We sell pool equipment to owners of private pools, who want the whole pool cleaned without a cable or hose to the deck.
We need a battery-powered robotic pool cleaner that one person can put in, lift out and empty.

1. Volume: 20,000 a year.
2. It cleans the floor, coved corners of 400 mm radius and more, walls and waterline of pools up to 12 x 6 m and 2 m deep. It finds its own way and turns round by itself.
3. It runs for 2 hours on a charge and recharges overnight.
4. It holds 1 kg of wet leaves and sand, and keeps back grit of 0.2 mm and larger. The owner empties it without tools.
5. It is no larger than 480 mm long, 420 mm wide and 300 mm high, and weighs no more than 7 kg dry.
6. One hand lifts it out while it is still full of water. Allow 200 N on the grip. It then drains by itself.
7. It lives in chlorinated water and stands in the sun between uses. Everything electrical is sealed to IP68 at 2 m.
8. When closed, it has no opening over moving blades wider than 12 mm. It stops by itself when taken out of the water.
9. Parts that wear, and each electrical unit, can be changed without scrapping the rest.
10. The maker is a plastics moulder with a hand assembly line. The line works with screwdrivers and simple fixtures. It can't wrap or shape soft material by hand.

# The design

**What the pool asks for**

The floor is 72 m² and the walls 36 m x 2 m = 72 m². A 310 mm roller at 0.22 m/s sweeps 0.31 x 0.22 x 7,200 = 490 m² in two hours. That is over three passes. A robot that turns back by touch and timer needs several, since it crosses its own track. The hard cases are holding on to a wall, and a lift with the body full of water.

**1. A flooded body**

A dry body of this outline displaces more than 12 litres, so it would need over 12 kg to sink. The limit is 7 kg. The body therefore floods, and only a pump unit, a drive unit and the charging port are sealed. Closed-cell floats under the roof and in the nose leave an estimated 1.5 N of weight under water. They sit high, so that it lands on its wheels.

**2. The scrubbing roller also drives and steers**

Driven wheels with a separate brush need a third drive motor. At about 8 W more, the load is 60 W, or 120 Wh in two hours, which is more than nine cells hold. One full-width roller does both jobs. It is split into halves with a motor each, which steer by running at different speeds or against each other. Two free 86 mm rear wheels follow, 310 mm behind.

**3. The jet presses the robot down**

A 64 mm propeller under the roof draws water in behind the roller, through the bag, and throws it upward. At an estimated 12 m³/h through the guard's 2,700 mm², the jet leaves at 1.24 m/s and presses with 3.33 kg/s x 1.24 = 4.1 N. The guard's widest gap is 8.8 mm.

**4. Motors above the roller**

A 45 mm sealed tube would fit the roller's 57.6 mm bore, but it would displace the through axle that ties the arms together. So two 36 mm gearmotors lie back to back in a sealed ABS tube across the shoulders. An arm at each end carries the turn 78 mm down to the roller.

- Need: the roller bears about 3.0 N on the floor. At a friction of 0.7 it pulls 2.1 N, so 2.1 x 0.0485 = 0.10 N m for both halves.
- Supply: 1.2 N m x 26/24, less about 15% in the gears, is 1.1 N m for each half. The surplus covers seal drag, bending fins and grit.
- Gears: acetal, module 1.5, 8 mm wide, with 24, 27 and 26 teeth, running wet. At a peak of 2.3 N m the tooth force is 2.3/0.0195 = 118 N, and the root stress 118/(8 x 1.5 x 0.34) = 29 MPa, where acetal yields at about 65; at 1.1 N m it is 14 MPa.
- Axle: 10 mm, 316 stainless. Even if the 100 N on the roller on deck all stood at mid-span, 100 x 352/4 gives 8,800 N mm and 90 MPa, under half the steel's yield of 205.

Each output shaft passes an 8 x 16 x 7 lip seal. A stainless plate spreads the pull of each gearmotor's screws, so that the plastic creeps less.

**5. A roller that the line can build**

Brush mats would have to be wrapped by hand. Instead each brush is a closed TPE sleeve with moulded fins, stretched over an acetal core. Its fins are 97 mm across. Three 92 mm rings of open-cell PVA sponge stand beside the brushes; they soak full and lift nothing.

**6. One box for pump, cells and board**

The pump takes 3.3 A and the drives 0.75 A each, 52 W at 10.8 V. Nine 18650 cells, three in series and three in parallel, hold 113 Wh, or 2.2 hours. Motor, pack and board share one ABS box, closed by ten screws on a 3.5 mm silicone cord squeezed by 0.9 mm. At 2 m the water presses the lid shut with 13,700 mm² x 0.02 MPa = 274 N. A relief valve vents a failing cell, and its hole serves for the leak test.

**7. Filter and bottom cover**

The pump fills the middle of the roof, so the bag is reached from below. A 3 litre bag of 150 µm mesh surrounds the pump unit and snaps on the cover by a stiff rim. Ribs of the frame stand over that rim, because a clogged bag pulls harder than the snaps hold. Rubber flaps on the two intakes keep the dirt in when the pump stops. Three small screws with washers hold each flap. They bite in ribs 7 mm deep, because the intake's roof is only about 2 mm thick, and the ribs have ramps so that leaves slide past. Two spring latches and two quarter-turn levers hold the cover.

**8. Lifting and draining**

The handle is at the nose, so the lifted robot hangs tail down and empties through a sprung flap in the tail. The handle's deep lower half carries the lift. Even pulled straight up, its heel screws share 200 x 119/60 = 400 N, 200 N each, on about 19 mm of thread. That is 200/(π x 3.5 x 19) = 1 MPa of shear, and ASA bears some 25.

**9. Cables, control and bought parts**

Two cables leave the pump unit through sealed plugs, one to the drive and one to the potted port. Each unit can thus be tested and changed alone. An accelerometer feels a wall, because the roller slips long before its motors stall. A fall in pump current means dry running, and all motors stop. Motors, pack, shaft seals, O-rings, plugs, bag and screws are bought. The bag's supplier sews it to rims that we send, because the line can't sew.

**Making**

- Outer body, arms and handle: injection-moulded ASA, for the sun. Main walls are 2 to 2.8 mm, with draft along each pull and slides for the openings in the frame's sides and tail.
- Pump box, drive tube and bottom cover: moulded ABS. The threads for sockets, gland and valve are tapped afterwards.
- Gears, roller cores, latches and levers: moulded acetal. Wheels, grids and filter rim: moulded PP. Propeller: glass-filled PP.
- Axle: turned from bar. Gearmotor plates: stamped. Filter hoops: bent wire.
- Sponge rings: cut from tube. Gasket: pressed. Intake flaps: die-cut.

**Assembly**

1. Fit sockets, board, motor and seal to the pump lid. Lay pack and gasket in the housing, plug in the pack, close the box, test it with air and fit the valve.
2. Build the drive tube.
3. Fit pods, handle, port and nose float to the shell, then the pump unit with its grids, floats and propeller, then guard and cowl.
4. Hang the drain flap in the frame, lay in the drive, close the shell with five screws, and plug in both cables from below.
5. Offer up the roller on its axle. Fit arm backs, gears and covers from each side.
6. Add the rear wheels, then the cover with its filter, then the levers.

For a brush change, the hub caps, discs, arm covers, gears and arm backs come off, and then the roller drops out.

**Check against the brief**

1. Volume: moulded and bought parts suit 20,000 a year. Each robot has 93 screws, though, and the hands to drive them have to be worked out.
2. Area: met on paper, 490 m² swept against 144 m². Finding its way: not shown; a pattern of turns that leaves no strip has to be worked out. Coves: at 400 mm radius the tail's skids touch about 1 mm before the wheels, and must be raised by 2 mm. Climbing: missed on paper, and to be tested first. On a wall the buoyancy, 6 x 9.81 - 1.5 = 57 N, acts 15 mm further out than the mass and swings the tail off with 0.86 N m. The jet holds it with only 4.1 x 0.154 = 0.63 N m, and the 1.5 N of weight, about 0.11 m out, with 0.17 N m. Suction at the intakes may help, but the roof floats must sit lower; larger ones would lift the tail more. How far has to be worked out, with drag: the roller pulls 0.7 x 4.1 = 2.9 N while it bears the whole jet, but less as the tail takes its share, and must still pull clearly more than the weight. A catch of 1 kg of sand adds about 6 N to that, so the jet must press harder, with a pump and pack to suit. At the waterline the nose float stops lifting, which belongs in the same sum. The model below doesn't have this list's changes to the floats, the skids, the jet, the joints and the port yet, and they hold up its release. At a square corner the handle touches 24.5 mm before the roller, and the robot turns back.
3. Two hours: not shown. With the present jet a new pack gives 2.2 hours on paper, but those 9% to spare rest on estimated currents, which must be measured in water. Below 92% of its capacity the pack falls short. Twelve cells would hold 151 Wh and serve down to 69%, but need a larger pump box: does the buyer want them, or a new pack sooner? The harder jet of point 2 needs more cells again, and a charger to suit. Charging: met on paper with a separate lithium-ion charger of 12.6 V and 2 A, to be packed with the robot but not in the model yet; 10.5 Ah at 2 A is 5.3 hours plus the taper.
4. 1 kg: to be tested in the 3 litre bag. Grit: missed in part. The mesh holds it, but about an eighth of the flow leaks in at plain joints and passes the bag by. Gaskets that arrive in shape must close those joints; whether the latches bear the squeeze has to be worked out. Emptying without tools: met, as latches, levers and rim all open by hand.
5. Size: met, 426 x 380 x 270 mm in 480 x 420 x 300. Mass: met by estimate, 6 kg of 7.
6. Lift: the screws hold on paper; the whole handle is to be tested. The grip has about 50 mm behind it, but only 20 mm in front of the charging port. The port must move back towards the cowl until a whole hand fits; how far has to be worked out. Draining: to be tested.
7. IP68: to be tested on each sealed unit. Sun and chlorine: to be tested, above all on the acetal parts.
8. Openings: met, 8.8 mm of 12. Stop out of water: to be tested.
9. Separate parts: met for brushes, rings, wheels, bag, intake flaps and the electrical units. Heat stakes would bind the intake flaps to the cover; their screws let them be changed alone.
10. Hand work: met for brushes, rings and seals, which arrive in shape, and for the filter bag, which arrives sewn to its rim. Open for the motors and the port, which need soldering and potting: the motors must arrive with leads and plugs, and the port wired and potted, unless the maker can do both.

design.py (build123d, millimetres) builds the pieces and their assembly, and ends with product, the parts list, where each made piece names the folder of its shop programs. Its other words: bodies: what moves as one, the first standing still; joins: how the copies of a body hold; joints: a tree, each at 0 in the pose drawn; after: joints that move first; holds_by: the pair that keeps a setting, or hand, or load; lifted: off the floor for this move; flexible: thin and springy; stops: copies that meet at the end of a range; couples: gears, screws, belts and cables; rolls: how it runs on the floor; springs: their two ends; cables: drawn only; order: each copy with the way it comes from, and how far; show: about six seconds of the product at work; comes_out: pulls right out; along: threaded on before the wire is fixed; bends: pressed aside as the other moves; limbs: a latch, tab or flap that bends as part of its piece; yearly: how many are made in a year; spec: the ratings, loads, sizes and flows of such a product; drives: what moves each axis; tools: tool points with their payload. Part 1 of 4:

FILE: design.py
"""Cordless pool cleaner: a flooded body on a driven front roller and two free rear wheels, with a propeller pump.

x is to the right as seen from the front, y to the rear, z up; the roller's axis is at y = 0.
"""

import math
from functools import cache

from build123d import *


# Mouldings and screws
WALL, THIN, DRAFT = 2.8, 2.0, 1.0
PILOT, CLEAR, WELL, BOSS = 2.7, 3.9, 7.6, 7.6  # for ST3.5 thread-forming screws
SMALL_PILOT, SMALL_CLEAR, SMALL_WELL, SMALL_BOSS = 2.3, 3.2, 6.4, 6.2  # for ST2.9
PRESS, SLIP = 0.08, 0.2  # interference of a push fit, and play of a spigot that is cemented or only locates

# Axes
RING_D, BRUSH_D, ARM_LENGTH, ARM_LEAN = 92, 97, 78, 26
ROLLER_Z = RING_D / 2  # the pieces' heights count from the underside of the rings
STAND = (BRUSH_D - RING_D) / 2  # at rest the robot stands this much higher, on its brushes' fins, which bend as it drives
DRIVE_Y = ARM_LENGTH * math.sin(math.radians(ARM_LEAN))
SEAM_Z = ROLLER_Z + ARM_LENGTH * math.cos(math.radians(ARM_LEAN))  # the drive's axis lies in the seam
WHEEL_D, WHEEL_Y, PUMP_Y = 86, 310, 154
WHEEL_Z = WHEEL_D / 2 - STAND

# Body: right halves of its plan, from the nose to the tail; knee and crease fall to the rear by RAKE
CREASE = [(0, 20), (35, 23), (65, 32), (84, 43), (96, 58), (105, 92), (109, 145), (107, 195), (101, 236), (92, 260), (74, 276), (38, 285), (0, 287)]
KNEE = [(0, -33), (54, -30), (95, -22), (114, -11), (126, 12), (143, 68), (152, 145), (145, 214), (130, 275), (118, 301), (100, 314), (56, 324), (0, 327)]
SEAM = [(0, -38), (55, -35), (98, -27), (118, -16), (130, 8), (147, 66), (157, 145), (150, 215), (134, 278), (122, 304), (103, 318), (58, 328), (0, 331)]
WAIST = [(0, -37), (55, -34), (97, -26), (116, -14), (127, 9), (143, 66), (153, 145), (145, 214), (128, 276), (117, 301), (100, 314), (57, 324), (0, 327)]
KEEL = [(0, -31), (53, -28), (93, -20), (110, -8), (119, 13), (131, 66), (137, 145), (130, 210), (109, 266), (102, 292), (92, 309), (55, 320), (0, 323)]
KNEE_Z, CREASE_Z, RAKE, DOME_Y, DOME_RISE = 189, 231, 0.075, 140, 26
CORNERS = (2, 10, 14, 22, 26)  # where the plans' flanks, tail and nose meet
BAND_Z, WAIST_Z, KEEL_Z = 109, 104, 20
LAP, LAP_H = 1.5, 2  # the lip of the frame that centres the shell
SHOULDER_D, SHOULDER_X, SHOULDER_R, SADDLE_X = 85, 161, 4, 149
ARCH_D, ARCH_T, ARCH_Y, SILL_Z, SILL_X = 99, 2.1, 54, 37, 121
THUMB_X, THUMB_Y, THUMB_Z = 124.4, (81.4, 103.6), 36  # the recess above each latch
SIDE_SCREW, TAIL_SCREW, SHOULDER_SCREW = (140, 155), (0, 316), (141, 4)
SIDE_TAB, LATCH_TAB, NOSE_TAB = (116, 166, 185), (123, 68, 79), (9, 69)

# Outlet
DUCT_D, DUCT_Z = 66, (213, 258)
SPRUE_BOSS, SPRUE_BOSS_D = (-9, 119.2), 5.6  # on the duct's wall, under the cowl
COWL_Y, COWL_TOP, COWL_SCREW, COWL_SEAT_Z = 152, 267, (0, 224), 246
COWL_FOOT_SCREW, VENT, VENT_D = (0, 84, 235), (0, 113), 4
COWL_FOOT, COWL_STEP, COWL_NECK, COWL_TILT = (54, 98, 222), (47, 81, 252), (38.5, 263), 3
GUARD_SPOKES, GUARD_RINGS = 8, (15, 24.8)  # no gap is wider than 9

# Side pods: y, then x of the foot, x and z of the shoulder, of the ridge and of the buried inner edge
POD = [(-5, 120, 117, 224, 106, 235, 78, 227), (52, 140, 137, 222, 126, 234, 88, 225), (109, 151, 147, 218, 133, 232, 92, 221),
       (166, 152.5, 149, 214, 131, 230, 92, 217), (223, 144.5, 141, 211, 122, 227, 88, 212), (280, 129.5, 127, 208, 108, 224, 80, 203)]
POD_NOSE = ((125, 4, 190), (136, 56, 231), (105, 64, 228))
POD_TAIL = ((131, 267, 171), (96, 255, 212), (135, 251, 210))
POD_GATE, HANDLE_GATE = (153.2, 147), (10, 2)  # a flat for the gate on each
POD_SCREWS = [(122, 73, 199.5), (122, 182, 196)]
FLUTES, FLUTE_PITCH, FLUTE_W, FLUTE_Y, FLUTE_LEAN, FLUTE_H = 35, 4.8, 2.2, 92, 0.3, (4, 28)
GRILLE = [((130.5, 226), (128.6, 229.3)), ((129.7, 219.7), (123.8, 230)), ((128.8, 213.3), (119.6, 229.4)), ((127.9, 207), (115.5, 228.7)), ((127, 200.6), (111.4, 228))]
FACET, FACET_DEEP = [(36, 203), (128, 207), (128, 208), (62, 219.5)], 0.6  # the sunk field behind the grille: y and z
LOUVRE, LOUVRE_LEDGE, LOUVRE_SLATS = [(130.5, 173), (134.5, 209), (116, 224), (97, 213)], 3, 4

# Handle: outer and inner edge in plan, underside and top, from the middle to the right end
HANDLE = [((0, -73), (0, -51), 214, 231), ((40, -67), (31, -46), 213, 231), ((73, -47), (54, -31), 209, 231),
          ((94, -13), (63, -4), 202, 231), ((102, 23), (67, 24), 200, 230.5), ((102, 57), (72, 57), 200, 227.5)]
HANDLE_SEAM_Z, HANDLE_SEAT_Z, HANDLE_SCREWS = 223, 219, [(45, -52), (74, -22)]
HANDLE_FEET, HANDLE_HEEL = [(84, 11, 200), (87, 30, 211)], (79, -3, 195)  # the top stands on the feet, the deep lower half on the heel
HANDLE_VENTS, HANDLE_VENT_D = [(0, -58), (62, -33), (74, 2)], 2.5  # let the air out of the bow

# Port pod, cap and rear insert
PORT_X, PORT_Y, PORT_W, PORT_R, PORT_Z, PORT_EAR = -32, (-26, 35), (52, 26), (20.5, 13), (189, 225), (27.5, 0)
SOCKET_Y, SOCKET_D, BUTTON_Y, BUTTON_D = -4, 16, 21, 12
PORT_WALL, TAIL_L, SPLICE_Z, CABLE_D = 2.2, 22, 200, 6
CAP_D, CAP_H, CAP_RIBS, CAP_TOP_D, CAP_TOP_H, CAP_THREAD, CAP_SKIRT = 24, 11, 12, 13, 7, 6, 1.2
OVAL_W, OVAL_H, OVAL_Z, OVAL_TILT = 46, 12, 178, 47
OVAL_PEG = 20

# Arms, in their own frame: y runs from the roller to the drive, z outward from the face between back and cover
ARM_X, ARM_H, ARM_ROOM, DISC_D, DISC_T, HUB_CAP_D, HUB_CAP_H = 170, 13, 10.8, 58, 2, 44, 7
FLANGE_D, FLANGE_Y, NECK = 84, 31, [(-24.5, 8), (24.5, 8), (28.5, 72), (-28.5, 72)]
ARM_SCREW_R, ARM_SCREW_ANGLES, BACK_SCREW_ANGLE, ARM_SEAT_Z = 25, (26, 154, 206, 334), 90, 3
ARM_PILOT_D, ARM_PILOT_X, ARM_KEY_W, HEX_L = 40.4, (160.5, 163.5), 4, 5
BEAD_D, BEAD, BARBS, BARB_W, BARB_Z = 39.4, 0.4, 3, 5, 2.8
MODULE, PINION_TEETH, IDLER_TEETH, ROLLER_TEETH, GEAR_W, GEAR_Z, BACKLASH = 1.5, 24, 27, 26, 8, 0.5, 0.35
IDLER_Y = MODULE * (ROLLER_TEETH + IDLER_TEETH) / 2
PIN_D, PIN_L, PIN_SEAT, SHAFT_D, SHAFT_FLAT, HEX_AF, JOURNAL_D = 6, 16, 4.9, 8, 3, 14, 17
CROSS_PIN, CROSS_PIN_Z, PINION_HUB = (3, 16), -4.8, (20.4, 8.4, 6.5)

# Drive unit
CASE_X, CASE_BORE, CASE_D, CASE_BELL_D, CASE_LUG_Y, CASE_LUG_L, CASE_GLAND = 152, (40, 36.8), (45.2, 42.4), 52.6, (35, -42), 8, (28, 29)
CASE_SPIGOT_D, CASE_SEAT_D, CASE_MOUTH_D, CASE_SEAT_X = 44, 48, 49.6, (2.4, 6.2, 9.5)  # for an O-ring 44 x 2.5: end of the lead-in, of the seat, of the spigot
PLATE, SCREW_SEAL, SCREW_SEAL_SEAT = (20.8, 38, 1.2), (3.3, 1), (5.7, 0.75)  # under the gearmotors' screws
GEARMOTOR_D, GEARMOTOR_L, GEARMOTOR_PCD, GEARMOTOR_PILOT, DRIVE_SEAL, DRIVE_SEAL_X, EAR_T = 36, 96, 28, 22, (16, 7), 156, 5

# Roller
AXLE_D, AXLE_THREAD, AXLE_TAP = 10, 5, 12
AXLE_X = ARM_X + ARM_H
CORE_X, CORE_D, CORE_DRAFT, KEY_W, KEY_L, HUB_D = (9, 156), 62, 0.6, 8, 7, 78
CORE_RIBS, CORE_RIB, FLOOD_HOLES, FLOOD_R, FLOOD_D = 8, (4, 0.55), 6, 22.5, 8
CENTRE_RING_W, OUTER_RING_X, BRUSH_X = 17, (119, 155), (10, 118)
BRUSH_ROWS, BRUSH_FINS, BRUSH_SLEEVE_D, FIN_T, FIN_GAP, FIN_WAVE, BLADE_L, BLADE_ANGLE = 14, 4, 67.5, 1.5, 2, 0.9, 8, 40
BRUSH_STUD = (4.4, 2, 1.2)

# Rear wheels
HOOD_X, HOOD_R, HOOD_Z, COLLAR_X, COLLAR_D, COLLAR_W, COLLAR_PCD = (57, 105), (15, 35.3), 24, 120, 70, 7.5, 48
WHEEL_X, WHEEL_W, WHEEL_BAND, WHEEL_SEAT, LAND_W, TREAD_FLUTES = 128.5, 37.5, 17, 33.8, 13, (-36, -12, 12, 36)
STUB_D, STUB_L = 11.5, 26.3
COLLAR_VENTS, COLLAR_VENT_R, COLLAR_VENT_D = 6, 30, 4  # flood and drain the hollow behind the collar
TRIM_D, PAD_D, SPOKE_W, PAD_H, PAD_PITCH, TRIM_PEG_R, TRIM_PEG_D, TRIM_BARB = 70.4, 62, 3.8, 6.4, 2.4, 26, 2.5, 0.65
TRIM_BARB_W = 10

# Drain flap
FLAP = [(55, 42), (55, 51), (84, 73), (84, 102)]
FLAP_RIBS = [(6, 66, 87), (6, 66, 76), (6, 49, 64), (6, 46, 54)]
DRAIN = [(46, 52), (74, 75), (74, 96)]
HINGE_Y, HINGE_Z, ROD_D, ROD_X, BARREL_D, SPRING_X, FLAP_OPEN = 330, 42, 5, (45, 124.5), 9.6, -53.7, 32
BARREL_RIBS, FLAP_STOP_X = (0, 8, 16, ROD_X[0] - 1.2), 17  # the outer ribs stop the hinge pins
SPRING_WIRE, SPRING_R, SPRING_COILS, SPRING_TIPS = 0.8, 3.4, 6, [(-4.35, 14, 6.2), (-1.65, -13.8, 0.4)]

# Bottom cover, latches and levers
COVER_Z, COVER_T, COVER_NOSE_Y, RECESS, DIMPLES = 10, 2.2, 66, (41, 133, 215), [(-58, 126), (25, 126)]
COVER = [(129, 54), (134, 90), (137.5, 150), (131, 210), (112, 259), (102.1, 284), (102.1, 342), (58, 324)]
COVER_R, SKID_R, SKID_Z, COVER_GUIDES = [3, 60, 150, 100, 30, 15, 1, 5], 9, 3, [(132.8, 120), (128.2, 200)]
SCOOP, BAR_Z, BAR_X, BAR_Y = (63, 98.3, 301), 27, 58, (305, 328)
FENCE, FENCE_Z, INTAKE_X, INTAKE_Y, INTAKE_Z, VALVE_SCREW_X = (94, 77, 290), 50, (6, 86), (90, 110), 32, (20, 46, 72)
FENCE_T, FENCE_DRAFT, BAFFLE, VALVE_RIB = 3.4, 0.6, (58, 302.4, 304.6), (5.8, 7)  # the ribs for the intake flaps' screws: width, and depth from the top of the intake
CATCH_Y, CATCH_W, CATCH_Z, CATCH_DEEP, HEM_T, RIM_T, RIM_FLANGE = (108, 259), 24, (35, 39), 0.65, 0.6, 2.2, 4.4
KEEPER_X, KEEPER_TOP = (5, 33), (66, 72, 51)  # of the front, side and rear pairs
KEEPER_NOSE, KEEPER_REACH, KEEPER_PLAY = 5, 3.4, 0.5  # over the flange of the filter's rim
HOOP_X, HOOP_Y, HOOP_D, HOOP_R, BAG_Z, BAG_WELL = 72, (124, 272), 3, 12, 115, (57, 117, 264, 74)
LATCH_Y, LATCH_X, LATCH_TOP, LATCH_SCREW, LATCH_SEAT_Z = (69, 80, 101), (110, 119.5, 138), 50, (103, 88), 23
LEVER, LEVER_Z, LEVER_D, LEVER_ARMS, LEVER_W, LEVER_PIN_D, LEVER_STOP_R, STOP_D = (47, 318), (15, 22, 26.2), 14, (18, 12), 6, 6, 10, 5
FRICTION_CORD, FRICTION_GAP, LATCH_SEAL = 2, 1.6, (10, 22, 8)

# Pump unit
PUMP = [(-39, 118), (57, 118), (57, 150), (39, 150), (39, 198), (55, 198), (55, 261), (-55, 261), (-55, 198), (-39, 198)]
PUMP_R, PUMP_WALL, PUMP_Z, FLANGE_T, FLANGE_OUT, TRAY_Z, LID_Z = 7, 3, 150, 5, 2.8, 139, 192
PUMP_LUGS = [(59, 195), (-59, 195), (44, 168), (-44, 168), (49, 112), (21, 111), (-22, 113)]
REAR_LUGS = [(44, 266), (0, 266), (-44, 266)]
GRID_LUG, GRID_LUG_Z, LID_POSTS, LID_POST_Z = (60, 257), 134, [(33, 124), (24, 206)], 201
DOME_W, DOME_BACK, DOME_Z, BOX_X, BOX_Y, BOX_Z = 64, 195, 78, 53, (200, 259), 89
GASKET_D, GASKET_SQUEEZE, GROOVE, SPIGOT = 3.5, 0.9, (-1.3, 3.35), (4.5, 2)  # the groove's sides, and the spigot's inside and height, from the lid's outline
RELIEF, RELIEF_BOSS = (0, 240), (17, 8)
LEAD_Y, LEAD_Z, DRIVE_PLUG_X, PORT_PLUG_X = 134, 170, 62, -44
DRIVE_PLUG, PORT_PLUG = (12, 14, 19, 15, 6), (16, 26, 36, 28, 10)  # thread in the lid, coupling thread; the nut's diameter, length and ribs
MOTOR_D, MOTOR_L, MOTOR_FLANGE, MOTOR_PCD, MOTOR_PILOT, PUMP_SEAL = 52, 90, (56, 4), 64, 25, (19, 7)
PROP_D, PROP_Z, PROP_HUB, PROP_PITCH, PROP_RISE, BLADE_T = 64, 218, (15, 15), 45, 11, 2.2
PACK, PACK_FRAME, PACK_Y, PACK_PAD = (93, 42, 69), 8, 229.5, (80, 35, 3)  # nine 18650 cells between two end frames, on a foam pad
PACK_Z = BOX_Z + PUMP_WALL + PACK_PAD[2] * 2 / 3
BOARD, BOARD_Y, BOARD_Z, BOARD_HOLES = (78, 52, 1.6), 229.5, 178, (70, 44)
BOARD_PLUGS = {"drive": (-22.5, 4, 2.5), "pump": (-8, 2, 3.96), "pack": (5.5, 3, 3.96), "port": (22, 4, 2.5)}  # along its front edge: x, pins, pitch

# Grids and floats
GRID_T, GRID_PITCH, GRID_BAR, TOP_GRID = 2, 14, 3.6, (100, 162, 93)
REAR_GRID, REAR_GRID_Z, GRID_SCREW, GRID_PAD, TIE_X, MIDDLE_TIE_X = [(119, 262), (113, 292), (92, 309)], 120, (98, 268), (-7, 291.7), 84, 11
SIDE_GRID, SIDE_GRID_TURN = (-20, 52, -42, -8), -30
FLOAT, FLOAT_PEGS = [(45, 86), (66, 86), (93, 125), (93, 190), (54, 250), (9, 250), (9, 216), (45, 216)], [(66, 120), (66, 196)]
NOSE_FLOAT, NOSE_FLOAT_Z, NOSE_PEG = [(0, -29.4), (54, -26.4), (94, -18.4), (110, -8), (119, 10.5)], (104, 156, 185), (98, -4)
NOSE_NOTCH, NOSE_BACK, NOSE_SLOT, NOSE_FOOT = (-46, 28, -14), 55, 24, (75, 0)

ACROSS, ALONG = Plane.YZ, Plane.XZ  # sketch planes for features along x and along -y


# Features
def rect(x0, x1, y0, y1):
    return [(x0, y0), (x1, y0), (x1, y1), (x0, y1)]


def whole(half):
    """A list of points and their mirror images, in order round the outline."""
    return [*half, *((-p[0], *p[1:]) for p in half[::-1] if p[0])]


def polar(r, angle):
    return r * math.cos(math.radians(angle)), r * math.sin(math.radians(angle))


def slope(angle):
    return math.tan(math.radians(angle))


def outline(points, r=0, inset=0):
    """A closed anticlockwise polygon, moved in by inset, with corners of radius r (one, or one for each corner)."""
    corners, radii = [], r if isinstance(r, (list, tuple)) else [r] * len(points)
    for a, b, c, radius in zip([points[-1], *points], points, [*points[1:], points[0]], radii):
        u, v = (Vector(b) - Vector(a)).normalized(), (Vector(c) - Vector(b)).normalized()
        turn = math.atan2(u.cross(v).Z, u.dot(v))
        inward = Vector(0, 0, 1).cross(u + v).normalized()
        at = Vector(b) + inward * inset / math.cos(turn / 2)
        radius = radius and max(radius - math.copysign(1, turn) * inset, 0.5)
        leg, sag = radius * abs(math.tan(turn / 2)), math.copysign(radius / math.cos(turn / 2) - radius, turn)
        corners.append([at - u * leg, at + inward * sag, at + v * leg] if radius else [at])
    edges = []
    for this, following in zip(corners, [*corners[1:], corners[0]]):
        edges += [Edge.make_three_point_arc(*this)] if len(this) == 3 else []
        edges.append(Edge.make_line(this[-1], following[0]))
    return Wire(edges)


def prism(points, z0, z1, r=0, inset=0, draft=DRAFT, on=Plane.XY):
    """The outline at z0, drawn to z1 with draft: it narrows on the way, or widens if the draft is negative."""
    ends = ((z0, inset), (z1, inset + abs(z1 - z0) * slope(draft)))
    if not draft:
        return on * Solid.extrude(Pos(Z=z0) * Face(outline(points, r, inset)), (0, 0, z1 - z0))
    return on * Solid.make_loft([Pos(Z=z) * outline(points, r, by) for z, by in ends], ruled=True)


def cone(at, z0, z1, d, draft=DRAFT, on=Plane.XY):
    """A boss or hole of diameter d at z0 that runs to z1 with draft."""
    foot, length = Plane((*at, z0), x_dir=(1, 0, 0), z_dir=(0, 0, z1 - z0)), abs(z1 - z0)
    return on * (Solid.make_cone(d / 2, d / 2 - length * slope(draft), length, foot) if draft else Solid.make_cylinder(d / 2, length, foot))


def pin(at, z0, z1, d, on=Plane.XY):
    return cone(at, z0, z1, d, 0, on)


def pilot(at, mouth, end, d=PILOT, on=Plane.XY):
    """A hole for a thread-forming screw, with the least draft that frees its core pin."""
    return cone(at, mouth, end, d + 0.2, 0.55, on)


def section(profile):
    """A half section (radius, height) to be revolved about z."""
    return Face(Wire.make_polygon([(r, 0, z) for r, z in profile]))


def turned(profile, at=(0, 0), on=Plane.XY):
    return on * (Pos(*at) * Solid.revolve(section(profile), 360, Axis.Z))


def seat(at, mouth, end, d, lead=0.6):
    """A plain bore with a lead-in at its mouth."""
    return turned([(0, mouth), (d / 2 + lead, mouth), (d / 2, mouth + math.copysign(lead, end - mouth)), (d / 2, end), (0, end)], at)


def both(*solids):
    return [*solids, *(s.mirror(Plane.YZ) for s in solids)]


def around(count, *solids, start=0):
    return [s.rotate(Axis.Z, start + 360 * k / count) for k in range(count) for s in solids]


def cut(solids):
    add(solids, mode=Mode.SUBTRACT)


def skin(*bands):
    """A solid whose side is lofted band by band, each through two or three flat rings."""
    sides = [face for band in bands for face in Solid.make_loft(band, ruled=len(band) == 2).faces() if face.geom_type != GeomType.PLANE]
    return Solid(Shell([Face(bands[0][0]), *sides, Face(bands[-1][-1])])).fix()


def ring(plan, z, rake=0, inset=0):
    """A smooth closed section of the body through the points of a half plan."""
    points = [Vector(p) for p in whole(plan)]
    inward = [Vector(0, 0, 1).cross((c - b).normalized() + (b - a).normalized()).normalized() for a, b, c in zip([points[-1], *points], points, [*points[1:], points[0]])]
    points = [p + n * inset for p, n in zip(points, inward)]
    points = [Vector(p.X, p.Y, z - rake * p.Y) for p in points] * 2
    steps = [math.dist(a, b) ** 0.7 for a, b in zip(SEAM, SEAM[1:])]
    steps = (steps + steps[::-1]) * 2

    def tangent(k):
        before, after = steps[k - 1], steps[k]
        return ((points[k] - points[k - 1]) * (after / before) + (points[k + 1] - points[k]) * (before / after)) / (before + after)

    return Wire([Edge.make_spline(points[i:j + 1], [tangent(i), tangent(j)], parameters=[sum(steps[i:k]) for k in range(i, j + 1)], scale=False)
                 for i, j in zip(CORNERS, CORNERS[1:])])


def mix(a, b, t):
    """The share t of the way from a to b: numbers, points, plans or whole sections."""
    return [mix(p, q, t) for p, q in zip(a, b)] if isinstance(a, (list, tuple)) else a + (b - a) * t


def plane_through(a, b, c):
    return Plane(a, z_dir=(Vector(b) - Vector(a)).cross(Vector(c) - Vector(a)))


# Shell, frame and what is fixed on them
@cache
def hull(inset=0.0):
    """The upper body: an upright band, a round knee, a slope up to the crease, and the dome."""
    seam = (SEAM, SEAM_Z - 2, 0, inset)
    knee = (KNEE, KNEE_Z - 0.45 * inset, RAKE, inset)
    crease = (CREASE, CREASE_Z - 0.9 * inset, RAKE, 0.4 * inset)
    below, above = mix(seam, knee, 0.89), mix(knee, crease, 0.13)
    bend = mix(mix(below, knee, 0.5), mix(knee, above, 0.5), 0.5)
    dome = [(mix(CREASE, [(0, DOME_Y)] * len(CREASE), 1 - f), CREASE_Z + DOME_RISE * (1 - f * f) - inset - RAKE * (1 - f * f) * DOME_Y, RAKE * f * f, 0) for f in (0.6, 0.18)]
    return skin(*([ring(*r) for r in band] for band in ((seam, below), (below, bend, above), (above, crease), (crease, *dome))))


@cache
def tub(inset=0.0):
    """The lower body: a band under the seam, a ledge, and a belly that tucks in to the keel."""
    seam, band = (SEAM, SEAM_Z + LAP_H, 0, inset), (SEAM, BAND_Z + 0.3 * inset, 0, inset + 0.3)
    waist, keel = (WAIST, WAIST_Z + 0.3 * inset, 0, inset), (KEEL, KEEL_Z - 1, 0, inset)
    belly = (mix(WAIST, KEEL, 0.37), (WAIST_Z + KEEL_Z) / 2, 0, inset)
    return skin(*([ring(*r) for r in part] for part in ((seam, band), (band, waist), (waist, belly, keel))))


def lap(play=0.0):
    """The lip on the frame's rim, or the rebate for it in the shell."""
    return skin([ring(SEAM, SEAM_Z - 1, 0, LAP - play), ring(SEAM, SEAM_Z + LAP_H - 0.1 + play, 0, LAP - play + 0.1)])


def shoulders(inset=0.0, reach=SHOULDER_X):
    return pin((DRIVE_Y, SEAM_Z), -reach, reach, SHOULDER_D - 2 * inset, ACROSS).rotate(Axis((0, DRIVE_Y, SEAM_Z), (1, 0, 0)), -90)


def blended(body):
    """A half of the body with the shoulders on it, and a fillet where they meet."""
    body = body + shoulders()
    on_shoulder = lambda e: all(abs(math.hypot(p.Y - DRIVE_Y, p.Z - SEAM_Z) - SHOULDER_D / 2) < 0.01 for p in (e @ 0.2, e @ 0.7))
    return body.fillet(SHOULDER_R, body.edges().filter_by(GeomType.BSPLINE).filter_by(on_shoulder))


def shoulder_ends(way):
    """What gives the shoulders' end faces their draft."""
    return both(prism(rect(SHOULDER_X - 0.1, SHOULDER_X + 9, -20, 90), SEAM_Z - way, SEAM_Z + way * 50, draft=-0.6))


def saddles(way):
    """Ribs across the shoulders that hold the drive unit."""
    rib = prism(rect(SADDLE_X - 0.7, SADDLE_X + 0.7, DRIVE_Y - SHOULDER_D / 2 + 1.5, DRIVE_Y + SHOULDER_D / 2 - 1.5), SEAM_Z, SEAM_Z + way * 45, draft=-0.6)
    return both(rib - pin((DRIVE_Y, SEAM_Z), SADDLE_X - 3, SADDLE_X + 3, CASE_D[1] + 0.3, ACROSS))


def port_plan(inset=0.0):
    (wide, narrow), (front, back) = PORT_W, PORT_Y
    points = [(PORT_X - wide / 2, front), (PORT_X + wide / 2, front), (PORT_X + narrow / 2, back), (PORT_X - narrow / 2, back)]
    return dict(points=points, r=[PORT_R[0], PORT_R[0], PORT_R[1], PORT_R[1]], inset=inset)


PORT_EARS = [(PORT_X + side * PORT_EAR[0], PORT_EAR[1]) for side in (1, -1)]
SHELL_SEATS = [*whole(POD_SCREWS), *whole([*HANDLE_FEET, HANDLE_HEEL]), COWL_FOOT_SCREW, *whole([(x, y, LID_POST_Z + GRID_T + WALL) for x, y in LID_POSTS])]
TALL_BOSSES = [*whole([SIDE_SCREW]), TAIL_SCREW]
CORED_Z, CORED_D = SEAM_Z + 14, 4.6


@cache
def make_shell():
    top, duct_d = COWL_TOP, DUCT_D + 2 * WALL
    with BuildPart() as shell:
        add(blended(hull()))
        add([cone((0, PUMP_Y), DUCT_Z[1], CREASE_Z - 5, duct_d + 0.6, -0.6), cone(COWL_SCREW, COWL_SEAT_Z, CREASE_Z - 5, BOSS, -DRAFT)])
        add(cone(SPRUE_BOSS, DUCT_Z[1], CREASE_Z - 5, SPRUE_BOSS_D, -0.6))
        split(bisect_by=Plane.XY.offset(SEAM_Z))
        cut(shoulder_ends(1))
        with BuildPart(mode=Mode.SUBTRACT):  # the room inside, less what stands in it
            add([hull(WALL), lap(0.25), shoulders(WALL, SHOULDER_X + 5)])
            cut([cone((0, PUMP_Y), DUCT_Z[0], top, duct_d - 0.4, -DRAFT), *saddles(1)])
            cut([cone((x, y), z - WALL, top, BOSS + 4.8, -DRAFT) for x, y, z in SHELL_SEATS])
            cut([cone(at, SEAM_Z, top, BOSS + 1, -0.6) for at in TALL_BOSSES])
            cut([cone(at, SEAM_Z + EAR_T / 2, top, BOSS, -0.6) for at in whole([SHOULDER_SCREW])])
            cut([cone(at, PORT_Z[0] + WALL, top, BOSS - 0.6, -0.6) for at in PORT_EARS])
            (x, y), z = NOSE_PEG, NOSE_FLOAT_Z[2]
            cut(both(cone(NOSE_PEG, z - 10, top, 4, -0.6), prism(rect(x - 9, x + 9, y - 0.6, y + 0.6), z, top, draft=-0.6)))  # the nose float bears up against these ribs
            x, y = SIDE_SCREW
            cut([*both(prism(rect(x + 2, x + 20, y - 0.6, y + 0.6), SEAM_Z + 2, KNEE_Z, draft=-0.6)),
                 prism(rect(-0.6, 0.6, TAIL_SCREW[1] + 2, TAIL_SCREW[1] + 20), SEAM_Z + 2, KNEE_Z, draft=-0.6)])
        cut([cone((0, PUMP_Y), DUCT_Z[1], DUCT_Z[0] - 1, DUCT_D, -0.6), pilot(COWL_SCREW, COWL_SEAT_Z, CREASE_Z - 10)])
        notch = prism(rect(-DUCT_D, DUCT_D, -1.1, 1.1), DUCT_Z[1] - 1.5, top, draft=-DRAFT) & pin((0, 0), 0, top, duct_d + 1.2)
        cut([notch.rotate(Axis.Z, turn).translate((0, PUMP_Y, 0)) for turn in (0, 90)])  # one pair keys the guard, the other lets air out from under the cowl
        cut([prism(z0=PORT_Z[0] - 4, z1=top, **port_plan(-0.3), draft=DRAFT), pin(VENT, CREASE_Z, top, VENT_D)])
        cut([cone((x, y), z, top, BOSS + 0.6, -DRAFT) for x, y, z in SHELL_SEATS] + [cone(at, CORED_Z, KNEE_Z + 10, CORED_D, -0.6) for at in TALL_BOSSES])
        cut([pin((x, y), z - 5, z + 1, CLEAR) for x, y, z in SHELL_SEATS] + [pilot(at, SEAM_Z, CORED_Z + 1) for at in TALL_BOSSES])
        cut([pilot(at, SEAM_Z, SEAM_Z + 25) for at in whole([SHOULDER_SCREW])] + [pilot(at, PORT_Z[0], PORT_Z[0] + deep) for at, deep in zip(PORT_EARS, (23, 18.5))])
    return shell.part


def arch(grow=0.0):
    """The room that the roller takes out of the frame."""
    r, reach = ARCH_D / 2 + grow, SHOULDER_X + 10
    front, back = polar(r, 176), polar(r, 7)
    points = [(front[0], ROLLER_Z + front[1]), (-r - 4, 0), (ARCH_Y + 5.2 + grow, 0), (back[0], ROLLER_Z + back[1])]
    face = Face(Wire([*(Edge.make_line(a, b) for a, b in zip(points, points[1:])), Edge.make_three_point_arc(points[3], (0, ROLLER_Z + r), points[0])]))
    return Solid.extrude(ACROSS.offset(-reach) * face, (2 * reach, 0, 0))


def hood(inset=0.0):
    """The cone that carries a rear wheel: round above the axle, with a skirt below it."""
    sections = []
    for x, r in zip((HOOD_X[0] + inset, HOOD_X[1]), HOOD_R):
        r, low, front = r - 1.1 * inset, 2 if inset else HOOD_Z, WHEEL_Y - (36 if inset else 12)
        points = [(WHEEL_Y, WHEEL_Z + r), (front, WHEEL_Z + r + 0.5), (front - 1, low), (WHEEL_Y + r + (WHEEL_Z - low) * slope(1.5), low), (WHEEL_Y + r, WHEEL_Z)]
        crown = Edge.make_three_point_arc(points[-1], Vector(WHEEL_Y, WHEEL_Z) + polar(r, 45), points[0])
        sections.append(ACROSS.offset(x) * Wire([*(Edge.make_line(a, b) for a, b in zip(points, points[1:])), crown]))
    body = Solid.make_loft(sections, ruled=True)
    return body & prism(rect(HOOD_X[0] + inset + 0.2, HOOD_X[1] - 2.2, 250, 360), 0, 100) if inset else body


def hinge_ear(inset=0.0):
    r, low = BARREL_D / 2 + 0.4 - inset, 2 if inset else HOOD_Z + 0.4
    return prism(rect(HOOD_X[0] + 1.2 * inset, HOOD_X[1] - 12, HINGE_Y - 12, HINGE_Y + r), low, HINGE_Z + r, draft=DRAFT) if inset else \
        prism([(HINGE_Y - 14, low - 0.3), (HINGE_Y + r + 0.6, low), (HINGE_Y + r + 0.6, HINGE_Z + r), (HINGE_Y - 14, HINGE_Z + r + 0.3)], HOOD_X[0] - 0.5, HOOD_X[1] - 16, [0, 1, 4, 0], draft=0, on=ACROSS)


def thumb_recess(grow=0.0):
    """The arched recess above a latch. Its back wall stands close behind the latch's leg, and shuts the body there."""
    (y0, y1), low = THUMB_Y, KEEL_Z - 3
    arc = prism([(y0, low), (y1, low), (y1 - 0.5, THUMB_Z), (y0 + 0.5, THUMB_Z)], THUMB_X - 5, SHOULDER_X, [0, 0, 10, 10], -grow, 0, ACROSS)
    return arc & prism(rect(THUMB_X - grow, SHOULDER_X + 5, y0 - 10, y1 + 10), low, THUMB_Z + 10, draft=0.6)


COLLAR_SCREWS = [tuple(Vector(WHEEL_Y, WHEEL_Z) + polar(COLLAR_PCD / 2, angle))[:2] for angle in (60, 180, 300)]
LEVER_STOP = math.degrees(math.asin((LEVER_W + STOP_D) / 2 / LEVER_STOP_R))
LEVER_STOPS = [tuple(Vector(LEVER) + polar(LEVER_STOP_R, angle))[:2] for angle in (270 + LEVER_STOP, 180 - LEVER_STOP)]


def rear_bar():
    return prism([(BAR_Y[0], BAR_Z), (BAR_Y[1], BAR_Z), (BAR_Y[1], BAR_Z + WALL), (BAR_Y[0], BAR_Z + WALL + 0.4)], -BAR_X - 1, BAR_X + 1, draft=0, on=ACROSS)


def keeper_soles():
    """A front, a side and a rear keeper: its place on the edge of the rim's flange, with x pointing outward, and its underside from root to tip."""
    z, out = CATCH_Z[1] + KEEPER_PLAY, HEM_T + RIM_T + RIM_FLANGE - fence_inset(CATCH_Z[1])
    front, side, rear, tip = FENCE[1] - out, FENCE[0] + out, FENCE[2] + out, (-KEEPER_REACH, z)

    def rising(root, edge, low):
        return [(root, low + 1), (edge, low + 1), (edge, low + 2 * WALL), (1, z), tip]

    return [(Pos(KEEPER_X[0], front) * Rot(Z=-90), [(front - ARCH_Y + 10, z), tip]),
            (Pos(side, mix(*SIDE_TAB[1:], 0.5)), rising(SIDE_TAB[0] + 30 - side, SIDE_TAB[0] - side, KEEL_Z)),
            (Pos(KEEPER_X[1], rear) * Rot(Z=90), rising(BAR_Y[1] - rear, BAR_Y[0] - rear, BAR_Z))]


def keepers():
    """Ribs on the nose tab, the side tabs and the rear bar that reach over the filter's rim, so that a clogged bag cannot lift it off the fence."""
    ribs = []
    for (at, sole), top in zip(keeper_soles(), KEEPER_TOP):
        (root, low), (tip, z) = sole[0], sole[-1]
        blade = prism([*sole, (tip + 0.5, z + KEEPER_NOSE), (root, top)], -THIN, THIN, draft=0, on=ALONG)
        ribs.append(at * (blade & prism(rect(tip - 1, root + 1, -THIN / 2, THIN / 2), low - 1, top + 1, draft=0.6)))
    return both(*ribs)


@cache
def make_frame():
    axle, seat_z, tail_boss = (WHEEL_Y, WHEEL_Z), SEAM_Z - WALL, cone(TAIL_SCREW, SEAM_Z, BAR_Z + 1, WELL + 3.4, -0.6)
    with BuildPart() as frame:
        add([tub(), shoulders()])
        split(bisect_by=Plane.XY.offset(SEAM_Z), keep=Keep.BOTTOM)
        split(bisect_by=Plane.XY.offset(KEEL_Z))
        add(lap())
        cut([arch(), *shoulder_ends(-1)])
        add(both(hood(), hinge_ear()))
        r, x0, x1 = COLLAR_D / 2, HOOD_X[1] - 4, HOOD_X[1] + 0.5
        add(both(turned([(0, x0), (r - 2, x0), (r + 0.8, x1 - 1.5), (r + 0.8, x1), (r, COLLAR_X), (r - 2.2, COLLAR_X), (r - 2.6, x1), (0, x1)], axle, ACROSS)))
        add(both(*(cone(at, COLLAR_X + COLLAR_W - 2.2, HOOD_X[1], BOSS - 0.4, -DRAFT, ACROSS) for at in COLLAR_SCREWS)))
        with BuildPart(mode=Mode.SUBTRACT):  # the room inside, less what stands in it
            add([tub(WALL), shoulders(WALL, SHOULDER_X + 5)])
            cut([arch(ARCH_T), *saddles(-1), *both(thumb_recess(THIN)), *keepers()])
            cut([cone(at, SEAM_Z, KEEL_Z - 2, WELL + 4, -0.6) for at in whole([SIDE_SCREW])] + [tail_boss])
            cut([cone(at, SEAM_Z - EAR_T / 2, ROLLER_Z + 40, WELL + 4, -DRAFT) for at in whole([SHOULDER_SCREW])])
            cut(both(*(prism(rect(x, x + 25, y0, y1), KEEL_Z, KEEL_Z + WALL, 2, draft=0) for x, y0, y1 in (SIDE_TAB, LATCH_TAB))))
            cut([prism(rect(-NOSE_TAB[0], NOSE_TAB[0], ARCH_Y - 6, NOSE_TAB[1]), SILL_Z, SILL_Z + WALL, 2, draft=0)])
        cut(both(hood(WALL), hinge_ear(WALL), thumb_recess()))
        cut([prism(rect(-SILL_X, SILL_X, ARCH_Y - 10, ARCH_Y + 8), SILL_Z, 0, draft=-DRAFT), prism(rect(-BAR_X - 4, BAR_X + 4, BAR_Y[0] - 2, BAR_Y[1] + 12), BAR_Z, 0, draft=-DRAFT)])
        cut(prism(rect(-HOOD_X[0] - 0.05, HOOD_X[0] + 0.05, HOOD_Z - 1, HINGE_Z + 20), -HINGE_Y + BARREL_D / 2 + 0.4, -HINGE_Y - 10, draft=-0.6, on=ALONG))
        add(rear_bar())
        add([cone(at, BAR_Z + 1, LEVER_Z[0] + 3.8, LEVER_PIN_D + 0.1, 0.6) for at in whole([LEVER])] + [pin(at, LEVER_Z[1] + 1, BAR_Z + 1, STOP_D) for at in whole(LEVER_STOPS)])
        cut([cone(at, seat_z, 0, WELL, -0.6) for at in TALL_BOSSES] + [cone(at, seat_z - EAR_T / 2, ROLLER_Z + 40, WELL, -DRAFT) for at in whole([SHOULDER_SCREW])])
        cut([pin(at, seat_z - 3, SEAM_Z + 1, CLEAR) for at in TALL_BOSSES + whole([SHOULDER_SCREW])] + [pilot(at, LEVER_Z[0] + 3, BAR_Z + 1.5, SMALL_PILOT) for at in whole([LEVER])])
        cut(prism(whole(DRAIN), -BAR_Y[0] - 7, -BAR_Y[1] - 5, 4, draft=-DRAFT, on=ALONG) - tail_boss)
        cut(both(*(pilot(at, COLLAR_X + COLLAR_W, HOOD_X[1] + 1, on=ACROSS) for at in COLLAR_SCREWS), pin((HINGE_Y, HINGE_Z), HOOD_X[0] - 2, COLLAR_X, ROD_D + 0.2, ACROSS)))
    return frame.part


def oval_band(*rows):
    """The four Bezier patches between elliptic sections (half width, half length, middle y, height, tilt); a middle row is the band's control line."""
    patches = []
    for sx, sy in ((1, 1), (-1, 1), (-1, -1), (1, -1)):
        net = [[(sx * a * u, y + sy * b * v, z + sy * b * v * slope(tilt)) for u, v in ((1, 0), (1, 1), (0, 1))] for a, b, y, z, tilt in rows]
        patches.append(Face.make_bezier_surface(net, [[1, math.sqrt(0.5), 1]] * len(rows)))
    return patches


@cache
def cowl_body(inset=0.0):
    (a0, b0, z0), (a1, b1, z1), (r, z2) = COWL_FOOT, COWL_STEP, COWL_NECK
    foot, step = (a0 - inset, b0 - inset, COWL_Y, z0, 0), (a1 - inset, b1 - inset, COWL_Y, z1 - inset, COWL_TILT)
    waist, neck = (r + 1.5 - inset, r + 5 - inset, PUMP_Y, z1 + 5 - inset, 1), (r - inset, r - inset, PUMP_Y, z2, 0)
    rim = (r - inset - 0.1, r - inset - 0.1, PUMP_Y, COWL_TOP - inset, 0)
    faces = [*oval_band(foot, step), *oval_band(step, waist, neck), *oval_band(neck, rim)]
    caps = [Face(Wire([e for f in faces for e in f.edges() if abs(e.bounding_box().max.Z - z) + abs(e.bounding_box().min.Z - z) < 1e-3])) for z in (z0, rim[3])]
    return Solid(Shell(faces + caps)).fix()


def make_cowl():
    with BuildPart() as cowl:
        add(cowl_body())
        with BuildPart(mode=Mode.SUBTRACT):
            add(cowl_body(THIN))
            cut(cone(COWL_SCREW, COWL_SEAT_Z, COWL_TOP, WELL + 3.2, -DRAFT))
        cut([pin((0, PUMP_Y), COWL_TOP - 3, COWL_TOP + 1, DUCT_D + 3), cone(COWL_SCREW, COWL_SEAT_Z + THIN, COWL_TOP, WELL - 0.4, -DRAFT), pin(COWL_SCREW, COWL_SEAT_Z - 1, COWL_TOP, CLEAR)])
        cut(hull(-0.1))
        x, y, z = COWL_FOOT_SCREW
        add(cone((x, y), z, COWL_TOP, BOSS - 0.6, -DRAFT) & cowl_body(THIN / 2))
        cut(pilot((x, y), z, z + 13.3))
    return cowl.part

def make_guard():
    r, high = COWL_NECK[0] - THIN - 0.3, COWL_TOP - THIN - DUCT_Z[1]
    with BuildPart() as guard:
        revolve(section([(r - 2.2, 0), (r, 0), (r - 0.15, high), (r - 2.05, high)]), Axis.Z)
        add([turned([(at, 0), (at + 1.8, 0), (at + 1.65, high), (at + 0.15, high)]) for at in GUARD_RINGS])
        add(around(GUARD_SPOKES, prism(rect(5, r - 1, -0.9, 0.9), 0, high)))
        add(both(prism(rect(r - 2.1, r - 0.6, -0.9, 0.9), 0, -1.3)))
        revolve(section([(4.2, 0), (6.2, 0), (6, high), (4, high + 1.5), (0, high + 1.8), (0, high - 0.4), (4, high - 1)]), Axis.Z)
    return guard.part


POD_FRONT, POD_REAR = plane_through(*POD_NOSE[::-1]), plane_through(*POD_TAIL[::-1])  # both look into the pod
POD_FLOOR = Plane((0, 0, KNEE_Z), x_dir=(1, 0, 0), z_dir=(0, RAKE, 1))


@cache
def pod_body(inset=0.0):
    sections = []
    for y, foot, x1, z1, x2, z2, x3, z3 in POD:
        low = KNEE_Z - RAKE * y - 6
        points = [(x3, low), (foot + 0.6, low), (x1, z1), (x2, z2), (x3, z3)]
        sections.append(ALONG.offset(-y) * outline(points, [0, 0, 7, 7, 0], inset))
    return Solid.make_loft(sections).split(POD_FRONT.offset(inset)).split(POD_REAR.offset(inset))


def flute(k):
    """A groove in the pod's side, half the wall deep."""
    y, high = FLUTE_Y + k * FLUTE_PITCH, mix(*FLUTE_H, k / (FLUTES - 1))
    z, side = KNEE_Z - RAKE * y + 4, pod_body().faces().sort_by(Axis.X)[-1]
    a, b, c = (side.find_intersection_points(Axis((0, *at), (1, 0, 0)))[0][0] for at in ((y, z), (y + FLUTE_W, z), (y - FLUTE_LEAN * high, z + high)))
    rims = [Pos(X=x) * Wire.make_polygon([a - (0, flare, 0), b + (0, flare, 0), b + c - a + (0, flare, 0), c - (0, flare, 0)]) for x, flare in ((-THIN / 2, -0.2), (THIN, 0.7))]
    return Solid.make_loft(rims, ruled=True)


def on_plane(plane, x, z):
    """The point of a plane that lies at x and z."""
    n, o = plane.z_dir, plane.origin
    return Vector(x, o.Y - (n.X * (x - o.X) + n.Z * (z - o.Z)) / n.Y, z)


def grille_slot(ends):
    a, b = (on_plane(POD_FRONT, *p) for p in ends)
    along = Vector(b.X - a.X, b.Y - a.Y).normalized()
    side = Vector(0, 0, 1).cross(along) * 1.15
    points = [(p.X, p.Y) for p in (a - side - along, b - side + along, b + side + along, a + side - along)]
    return prism(points, KNEE_Z + 8, COWL_TOP, 1, draft=-0.55)


@cache
def make_pod_right():
    with BuildPart() as pod:
        add(pod_body())
        split(bisect_by=POD_FLOOR)
        cut([pod_body(THIN)])
        cut([*(grille_slot(ends) for ends in GRILLE), prism(LOUVRE, -POD_TAIL[2][1] + 8, -POD_TAIL[0][1] - 5, 3, LOUVRE_LEDGE, 0, ALONG) & Solid.extrude(POD_REAR.offset(THIN + 0.2) * Face.make_rect(300, 300), POD_REAR.z_dir * -5)])
        cut(hull(-0.1))
        add([cone((x, y), z, COWL_TOP, BOSS - 0.6, -0.8) & pod_body(THIN / 2) for x, y, z in POD_SCREWS])
        cut([pilot((x, y), z, z + 29.5) for x, y, z in POD_SCREWS])
        cut([flute(k) for k in range(FLUTES)])
        x, y = POD_GATE
        add(prism(rect(x - 1.5, x, y - 5, y + 5), KNEE_Z - RAKE * y - 1, KNEE_Z - RAKE * y + 2, draft=0.6).split(POD_FLOOR))
        cut(prism(FACET, POD[0][1], SHOULDER_X, [1, 0.4, 0.4, 2], draft=0, on=ACROSS) - pod_body().translate((-FACET_DEEP, 0, 0)))
    return pod.part


def make_pod_left():
    with BuildPart() as pod:
        add(make_pod_right().mirror(Plane.YZ))
    return pod.part


@cache
def make_louvre_right():
    def layer(points, z0, z1, r=0, inset=0, draft=0):
        """An outline drawn along y between two planes parallel to the pod's tail."""
        bars = [(prism(points, 0, -WHEEL_Y, r, by, 0, ALONG), POD_REAR.offset(z)) for z, by in ((z0, inset), (z1, inset + abs(z1 - z0) * slope(draft)))]
        return Solid.make_loft([(bar & plane * Face.make_rect(300, 300)).face().outer_wire() for bar, plane in bars], ruled=True)

    low, outer, top, inner = LOUVRE
    with BuildPart() as louvre:
        add([layer(LOUVRE, 0, -WALL, 3, draft=2), layer(LOUVRE, -1, THIN, 3, LOUVRE_LEDGE + SLIP / 2)])
        with BuildPart(mode=Mode.SUBTRACT):
            add(layer(LOUVRE, THIN, -WALL, 3, LOUVRE_LEDGE + 1.4, -DRAFT))
            for k in range(1, LOUVRE_SLATS + 1):
                (x0, z0), (x1, z1) = mix(low, outer, 0.1 + 0.9 * k / (LOUVRE_SLATS + 1)), mix(inner, top, k / (LOUVRE_SLATS + 1))
                cut(layer([(x1, z1 - 1.2), (x0, z0 - 1.2), (x0, z0 + 1.2), (x1, z1 + 1.2)], 0, -WALL, draft=2))
    return louvre.part


def make_louvre_left():
    with BuildPart() as louvre:
        add(make_louvre_right().mirror(Plane.YZ))
    return louvre.part


@cache
def bow(way, inset=0.0):
    """The handle above its seam (way 1) or below it (way -1), carried a little past the seam."""
    rows = [((-a[0], a[1]), (-b[0], b[1]), *z) for a, b, *z in HANDLE[:0:-1]] + HANDLE
    sections = []
    for outer, inner, low, high in rows:
        wide, deep, lean = math.dist(outer, inner), high - HANDLE_SEAM_Z if way > 0 else HANDLE_SEAM_Z - low, slope(9)
        points = [(-6 * lean, -6), (wide + 6 * lean, -6), (wide - deep * lean, deep), (deep * lean, deep)]
        across = Vector(outer) - Vector(inner)
        sections.append(Plane((*inner, HANDLE_SEAM_Z), x_dir=across, z_dir=across.cross(Vector(0, 0, way))) * outline(points, [0, 0, 5, 5], inset))
    body = Solid.make_loft(sections)
    return body.split(ALONG.offset(-HANDLE[-1][0][1] + 3 * inset)) if inset else body


def across_bow(at, reach=25):
    """A rib through a point of the handle, square to the bow."""
    way = (Vector(at[:2]) - Vector(0, HANDLE[-2][0][1])).normalized() * reach
    return strip(Vector(at[:2]) - way, Vector(at[:2]) + way, 1.4)


def make_handle_top():
    with BuildPart() as top:
        add(bow(1))
        split(bisect_by=Plane.XY.offset(HANDLE_SEAM_Z))
        roof, feet = HANDLE[0][3] - THIN + 0.6, [foot[:2] for foot in HANDLE_FEET]
        with BuildPart(mode=Mode.SUBTRACT):
            add(bow(1, WALL))
            ribs = [strip(mix(*feet, -0.9), feet[1], 1.2), *(rect(x - 30, x + 30, y - 0.6, y + 0.6) for x, y in feet), *(across_bow(at) for at in HANDLE_SCREWS)]
            cut(both(*(prism(rib, HANDLE_SEAM_Z, roof + 1, draft=-DRAFT) for rib in ribs)))
        cut(hull(-0.1))
        add([cone(at, HANDLE_SEAT_Z, roof, SMALL_BOSS + 0.6, -DRAFT) for at in whole(HANDLE_SCREWS)] + [cone((x, y), z, roof - 0.3, BOSS - 0.6, -DRAFT) for x, y, z in whole(HANDLE_FEET)])
        cut([pilot(at, HANDLE_SEAT_Z, roof - 1, SMALL_PILOT) for at in whole(HANDLE_SCREWS)] + [pilot((x, y), z, roof - 1.5) for x, y, z in whole(HANDLE_FEET)])
        (wide, high), nose = HANDLE_GATE, HANDLE[0][0][1]
        add(prism(rect(-wide / 2, wide / 2, nose - 0.05, nose + THIN), HANDLE_SEAM_Z, HANDLE_SEAM_Z + high, draft=0.6))
        cut([cone(at, HANDLE_SEAM_Z, COWL_TOP, HANDLE_VENT_D) for at in whole(HANDLE_VENTS)])
    return top.part


def make_handle_bottom():
    """The deep half, which carries the lift: a screw holds each heel down on the shell, and the rim behind it bears on the shell."""
    x, y, z = HANDLE_HEEL
    with BuildPart() as bottom:
        add(bow(-1))
        split(bisect_by=Plane.XY.offset(HANDLE_SEAM_Z), keep=Keep.BOTTOM)
        with BuildPart(mode=Mode.SUBTRACT):
            add(bow(-1, WALL))
            cut([cone(at, HANDLE_SEAT_Z, KNEE_Z, SMALL_WELL + 3.8, -DRAFT) for at in whole(HANDLE_SCREWS)])
            cut(both(*(prism(rib, HANDLE_SEAT_Z - 0.5, KNEE_Z, draft=-0.6) for rib in (across_bow(HANDLE_HEEL), strip((x, y), HANDLE_SCREWS[1], 1.4)))))
        cut([cone(at, HANDLE_SEAT_Z - THIN, KNEE_Z, SMALL_WELL, -DRAFT) for at in whole(HANDLE_SCREWS)] + [pin(at, KNEE_Z, HANDLE_SEAM_Z, SMALL_CLEAR) for at in whole(HANDLE_SCREWS)])
        cut(hull(-0.1))
        cut([cone(at[:2], at[2] - 5, HANDLE_SEAM_Z + 1, BOSS + 0.8, -DRAFT) for at in whole(HANDLE_FEET)])
        add(both(turned([(0, z), (BOSS / 2, z), (BOSS / 2 + 0.15, z + 8), (BOSS / 2 - 0.05, HANDLE_SEAT_Z), (0, HANDLE_SEAT_Z)], (x, y))))
        cut(both(pilot((x, y), z, HANDLE_SEAT_Z - THIN)))
    return bottom.part


def make_port_pod():
    low, top = PORT_Z
    with BuildPart() as pod:
        add(prism(z0=low, z1=top, **port_plan()))
        fillet(pod.edges().group_by(Axis.Z)[-1], 3)
        add(prism(rect(PORT_EARS[1][0] - 4.5, PORT_EARS[0][0] + 4.5, PORT_EAR[1] - 4.5, PORT_EAR[1] + 4.5), low, low + WALL, 4, draft=0))
        cut(prism(z0=low, z1=top - WALL, **port_plan(PORT_WALL)))
        cut([pin((PORT_X, SOCKET_Y), low, top, SOCKET_D + 0.3), pin((PORT_X, BUTTON_Y), low, top, BUTTON_D + 0.3), *(pin(at, low, top, CLEAR) for at in PORT_EARS)])
    return pod.part


def make_cap(tapped=True):
    """Closes the charging socket: thread M16x1, a skirt that shuts in the O-ring and seats on the flange, and a blind boss for the tether's screw."""
    r, top_r, top = CAP_D / 2, CAP_TOP_D / 2, CAP_H + CAP_TOP_H
    with BuildPart() as cap:
        revolve(section([(0, 0), (r - 2.05, 0), (r - 2, -CAP_SKIRT), (r - 0.8, -CAP_SKIRT), (r - 1, CAP_H), (top_r + 0.15, CAP_H), (top_r, top - 0.6), (top_r - 0.6, top), (0, top)]), Axis.Z)
        add(around(CAP_RIBS, prism(rect(r - 1.9, r, -1.4, 1.4), -CAP_SKIRT, CAP_H - 0.5, 0.8)))
        revolve(section([(0, 0), (SOCKET_D / 2 - 0.5, 0), (SOCKET_D / 2 - 0.63, CAP_H - THIN), (top_r - 1.8, CAP_H - THIN), (top_r - 2, top - THIN), (2.5, top - THIN), (2.3, CAP_H - 1), (0, CAP_H - 1)]), Axis.Z, mode=Mode.SUBTRACT)
        cut(cone((0, 0), top, top - 7.1, 1.85))
        if tapped:
            cut(pin((0, 0), 0, CAP_THREAD, SOCKET_D))
    return cap.part


OVAL = Plane((0, TAIL_SCREW[1] - 1.5, OVAL_Z), x_dir=(-1, 0, 0), z_dir=(0, *polar(1, 90 - OVAL_TILT)))


def make_oval():
    """Covers the cored mouth of the tail's screw boss; its peg locates it, and it is cemented to the shell."""
    low, d = OVAL_Z - OVAL_PEG, CORED_D + 2 * (OVAL_Z - OVAL_PEG - CORED_Z) * slope(0.6) - SLIP
    with BuildPart() as oval:
        for drop, grow in ((0, 0), (9, 1)):
            with BuildSketch(Plane(OVAL.offset(2.6).origin - (0, 0, drop), OVAL.x_dir, OVAL.z_dir)):
                SlotOverall(OVAL_W + grow, OVAL_H + grow)
        loft(ruled=True)
        fillet(oval.faces().sort_by(Axis(OVAL.origin, OVAL.z_dir))[-1].edges(), 0.6)
        cut(hull(-0.05))
        add(cone(TAIL_SCREW, low, OVAL_Z + 10, d, -0.6).split(OVAL.offset(1.8), Keep.BOTTOM))
        cut(pilot(TAIL_SCREW, low, OVAL_Z - 1.5, 2.4))
    return oval.part


def make_flap():
    barrel, (x0, x1) = (HINGE_Y, HINGE_Z), (SPRING_X + 3, HOOD_X[0] - 0.2)
    with BuildPart() as flap:
        add(prism(whole(FLAP), -BAR_Y[0] - 5, -BAR_Y[1] - 8, 2, draft=0, on=ALONG) & tub(-2.4))
        add([prism(rect(*sorted((side * a, side * b)), z - 3, z + 3), -BAR_Y[0] - 5, -BAR_Y[1] - 8, 2.9, draft=0, on=ALONG) & tub(-3.2) for a, b, z in FLAP_RIBS for side in (1, -1)])
        add(prism([(HINGE_Y - 12, HINGE_Z - 0.1), (HINGE_Y, HINGE_Z - 0.4), (HINGE_Y, HINGE_Z + BARREL_D / 2 - 0.05), (HINGE_Y - 12, HINGE_Z + BARREL_D / 2 + 0.3)], x0 + 0.1, FLAP[0][0] - 0.1, draft=0, on=ACROSS))
        cut([tub(-0.1), prism(rect(-HOOD_X[0], x0, HINGE_Z - 9, HINGE_Z + 6), -BAR_Y[0], -BAR_Y[1] - 8, draft=0, on=ALONG)])
        add([pin(barrel, x0, x1, BARREL_D, ACROSS), prism(rect(-FLAP_STOP_X, FLAP_STOP_X, HINGE_Z - 10, HINGE_Z - 2), -HINGE_Y + 0.9, -HINGE_Y - 2.3, draft=0, on=ALONG)])  # the tab stops it open
        r = ROD_D / 2 + 0.5
        channel = [(HINGE_Y - 12, HINGE_Z - r - 0.2), (HINGE_Y + r, HINGE_Z - r), (HINGE_Y + r, HINGE_Z + r), (HINGE_Y - 12, HINGE_Z + r + 0.2)]
        ribs = [prism(rect(x - 0.9, x + 0.9, HINGE_Z - 5, HINGE_Z + 5), -HINGE_Y - r - 1, -HINGE_Y + 13, on=ALONG) for x, in whole([(x,) for x in BARREL_RIBS])]
        cut([*(prism(channel, x0 + 3.5, x1 - 3.5, [0, r - 0.6, r - 0.6, 0], draft=0, on=ACROSS) - ribs).solids(), *both(pin(barrel, *ROD_X, ROD_D + 0.25, ACROSS))])
    return flap.part


def make_flap_rod():
    with BuildPart() as rod:
        add(pin((0, 0), *ROD_X, ROD_D))
    return rod.part


# Arms and gears
SHOULDER = (0, ARM_LENGTH)
ARM_SCREWS = [tuple(Vector(SHOULDER) + polar(ARM_SCREW_R, angle))[:2] for angle in ARM_SCREW_ANGLES]
BACK_SCREW = tuple(Vector(SHOULDER) + polar(ARM_SCREW_R, BACK_SCREW_ANGLE))[:2]
DISC_Z = ARM_H + 0.3 - DISC_T
BARB_WINDOW = rect(0, BEAD_D / 2 + 1.4, -BARB_W / 2 - 0.2, BARB_W / 2 + 0.2)
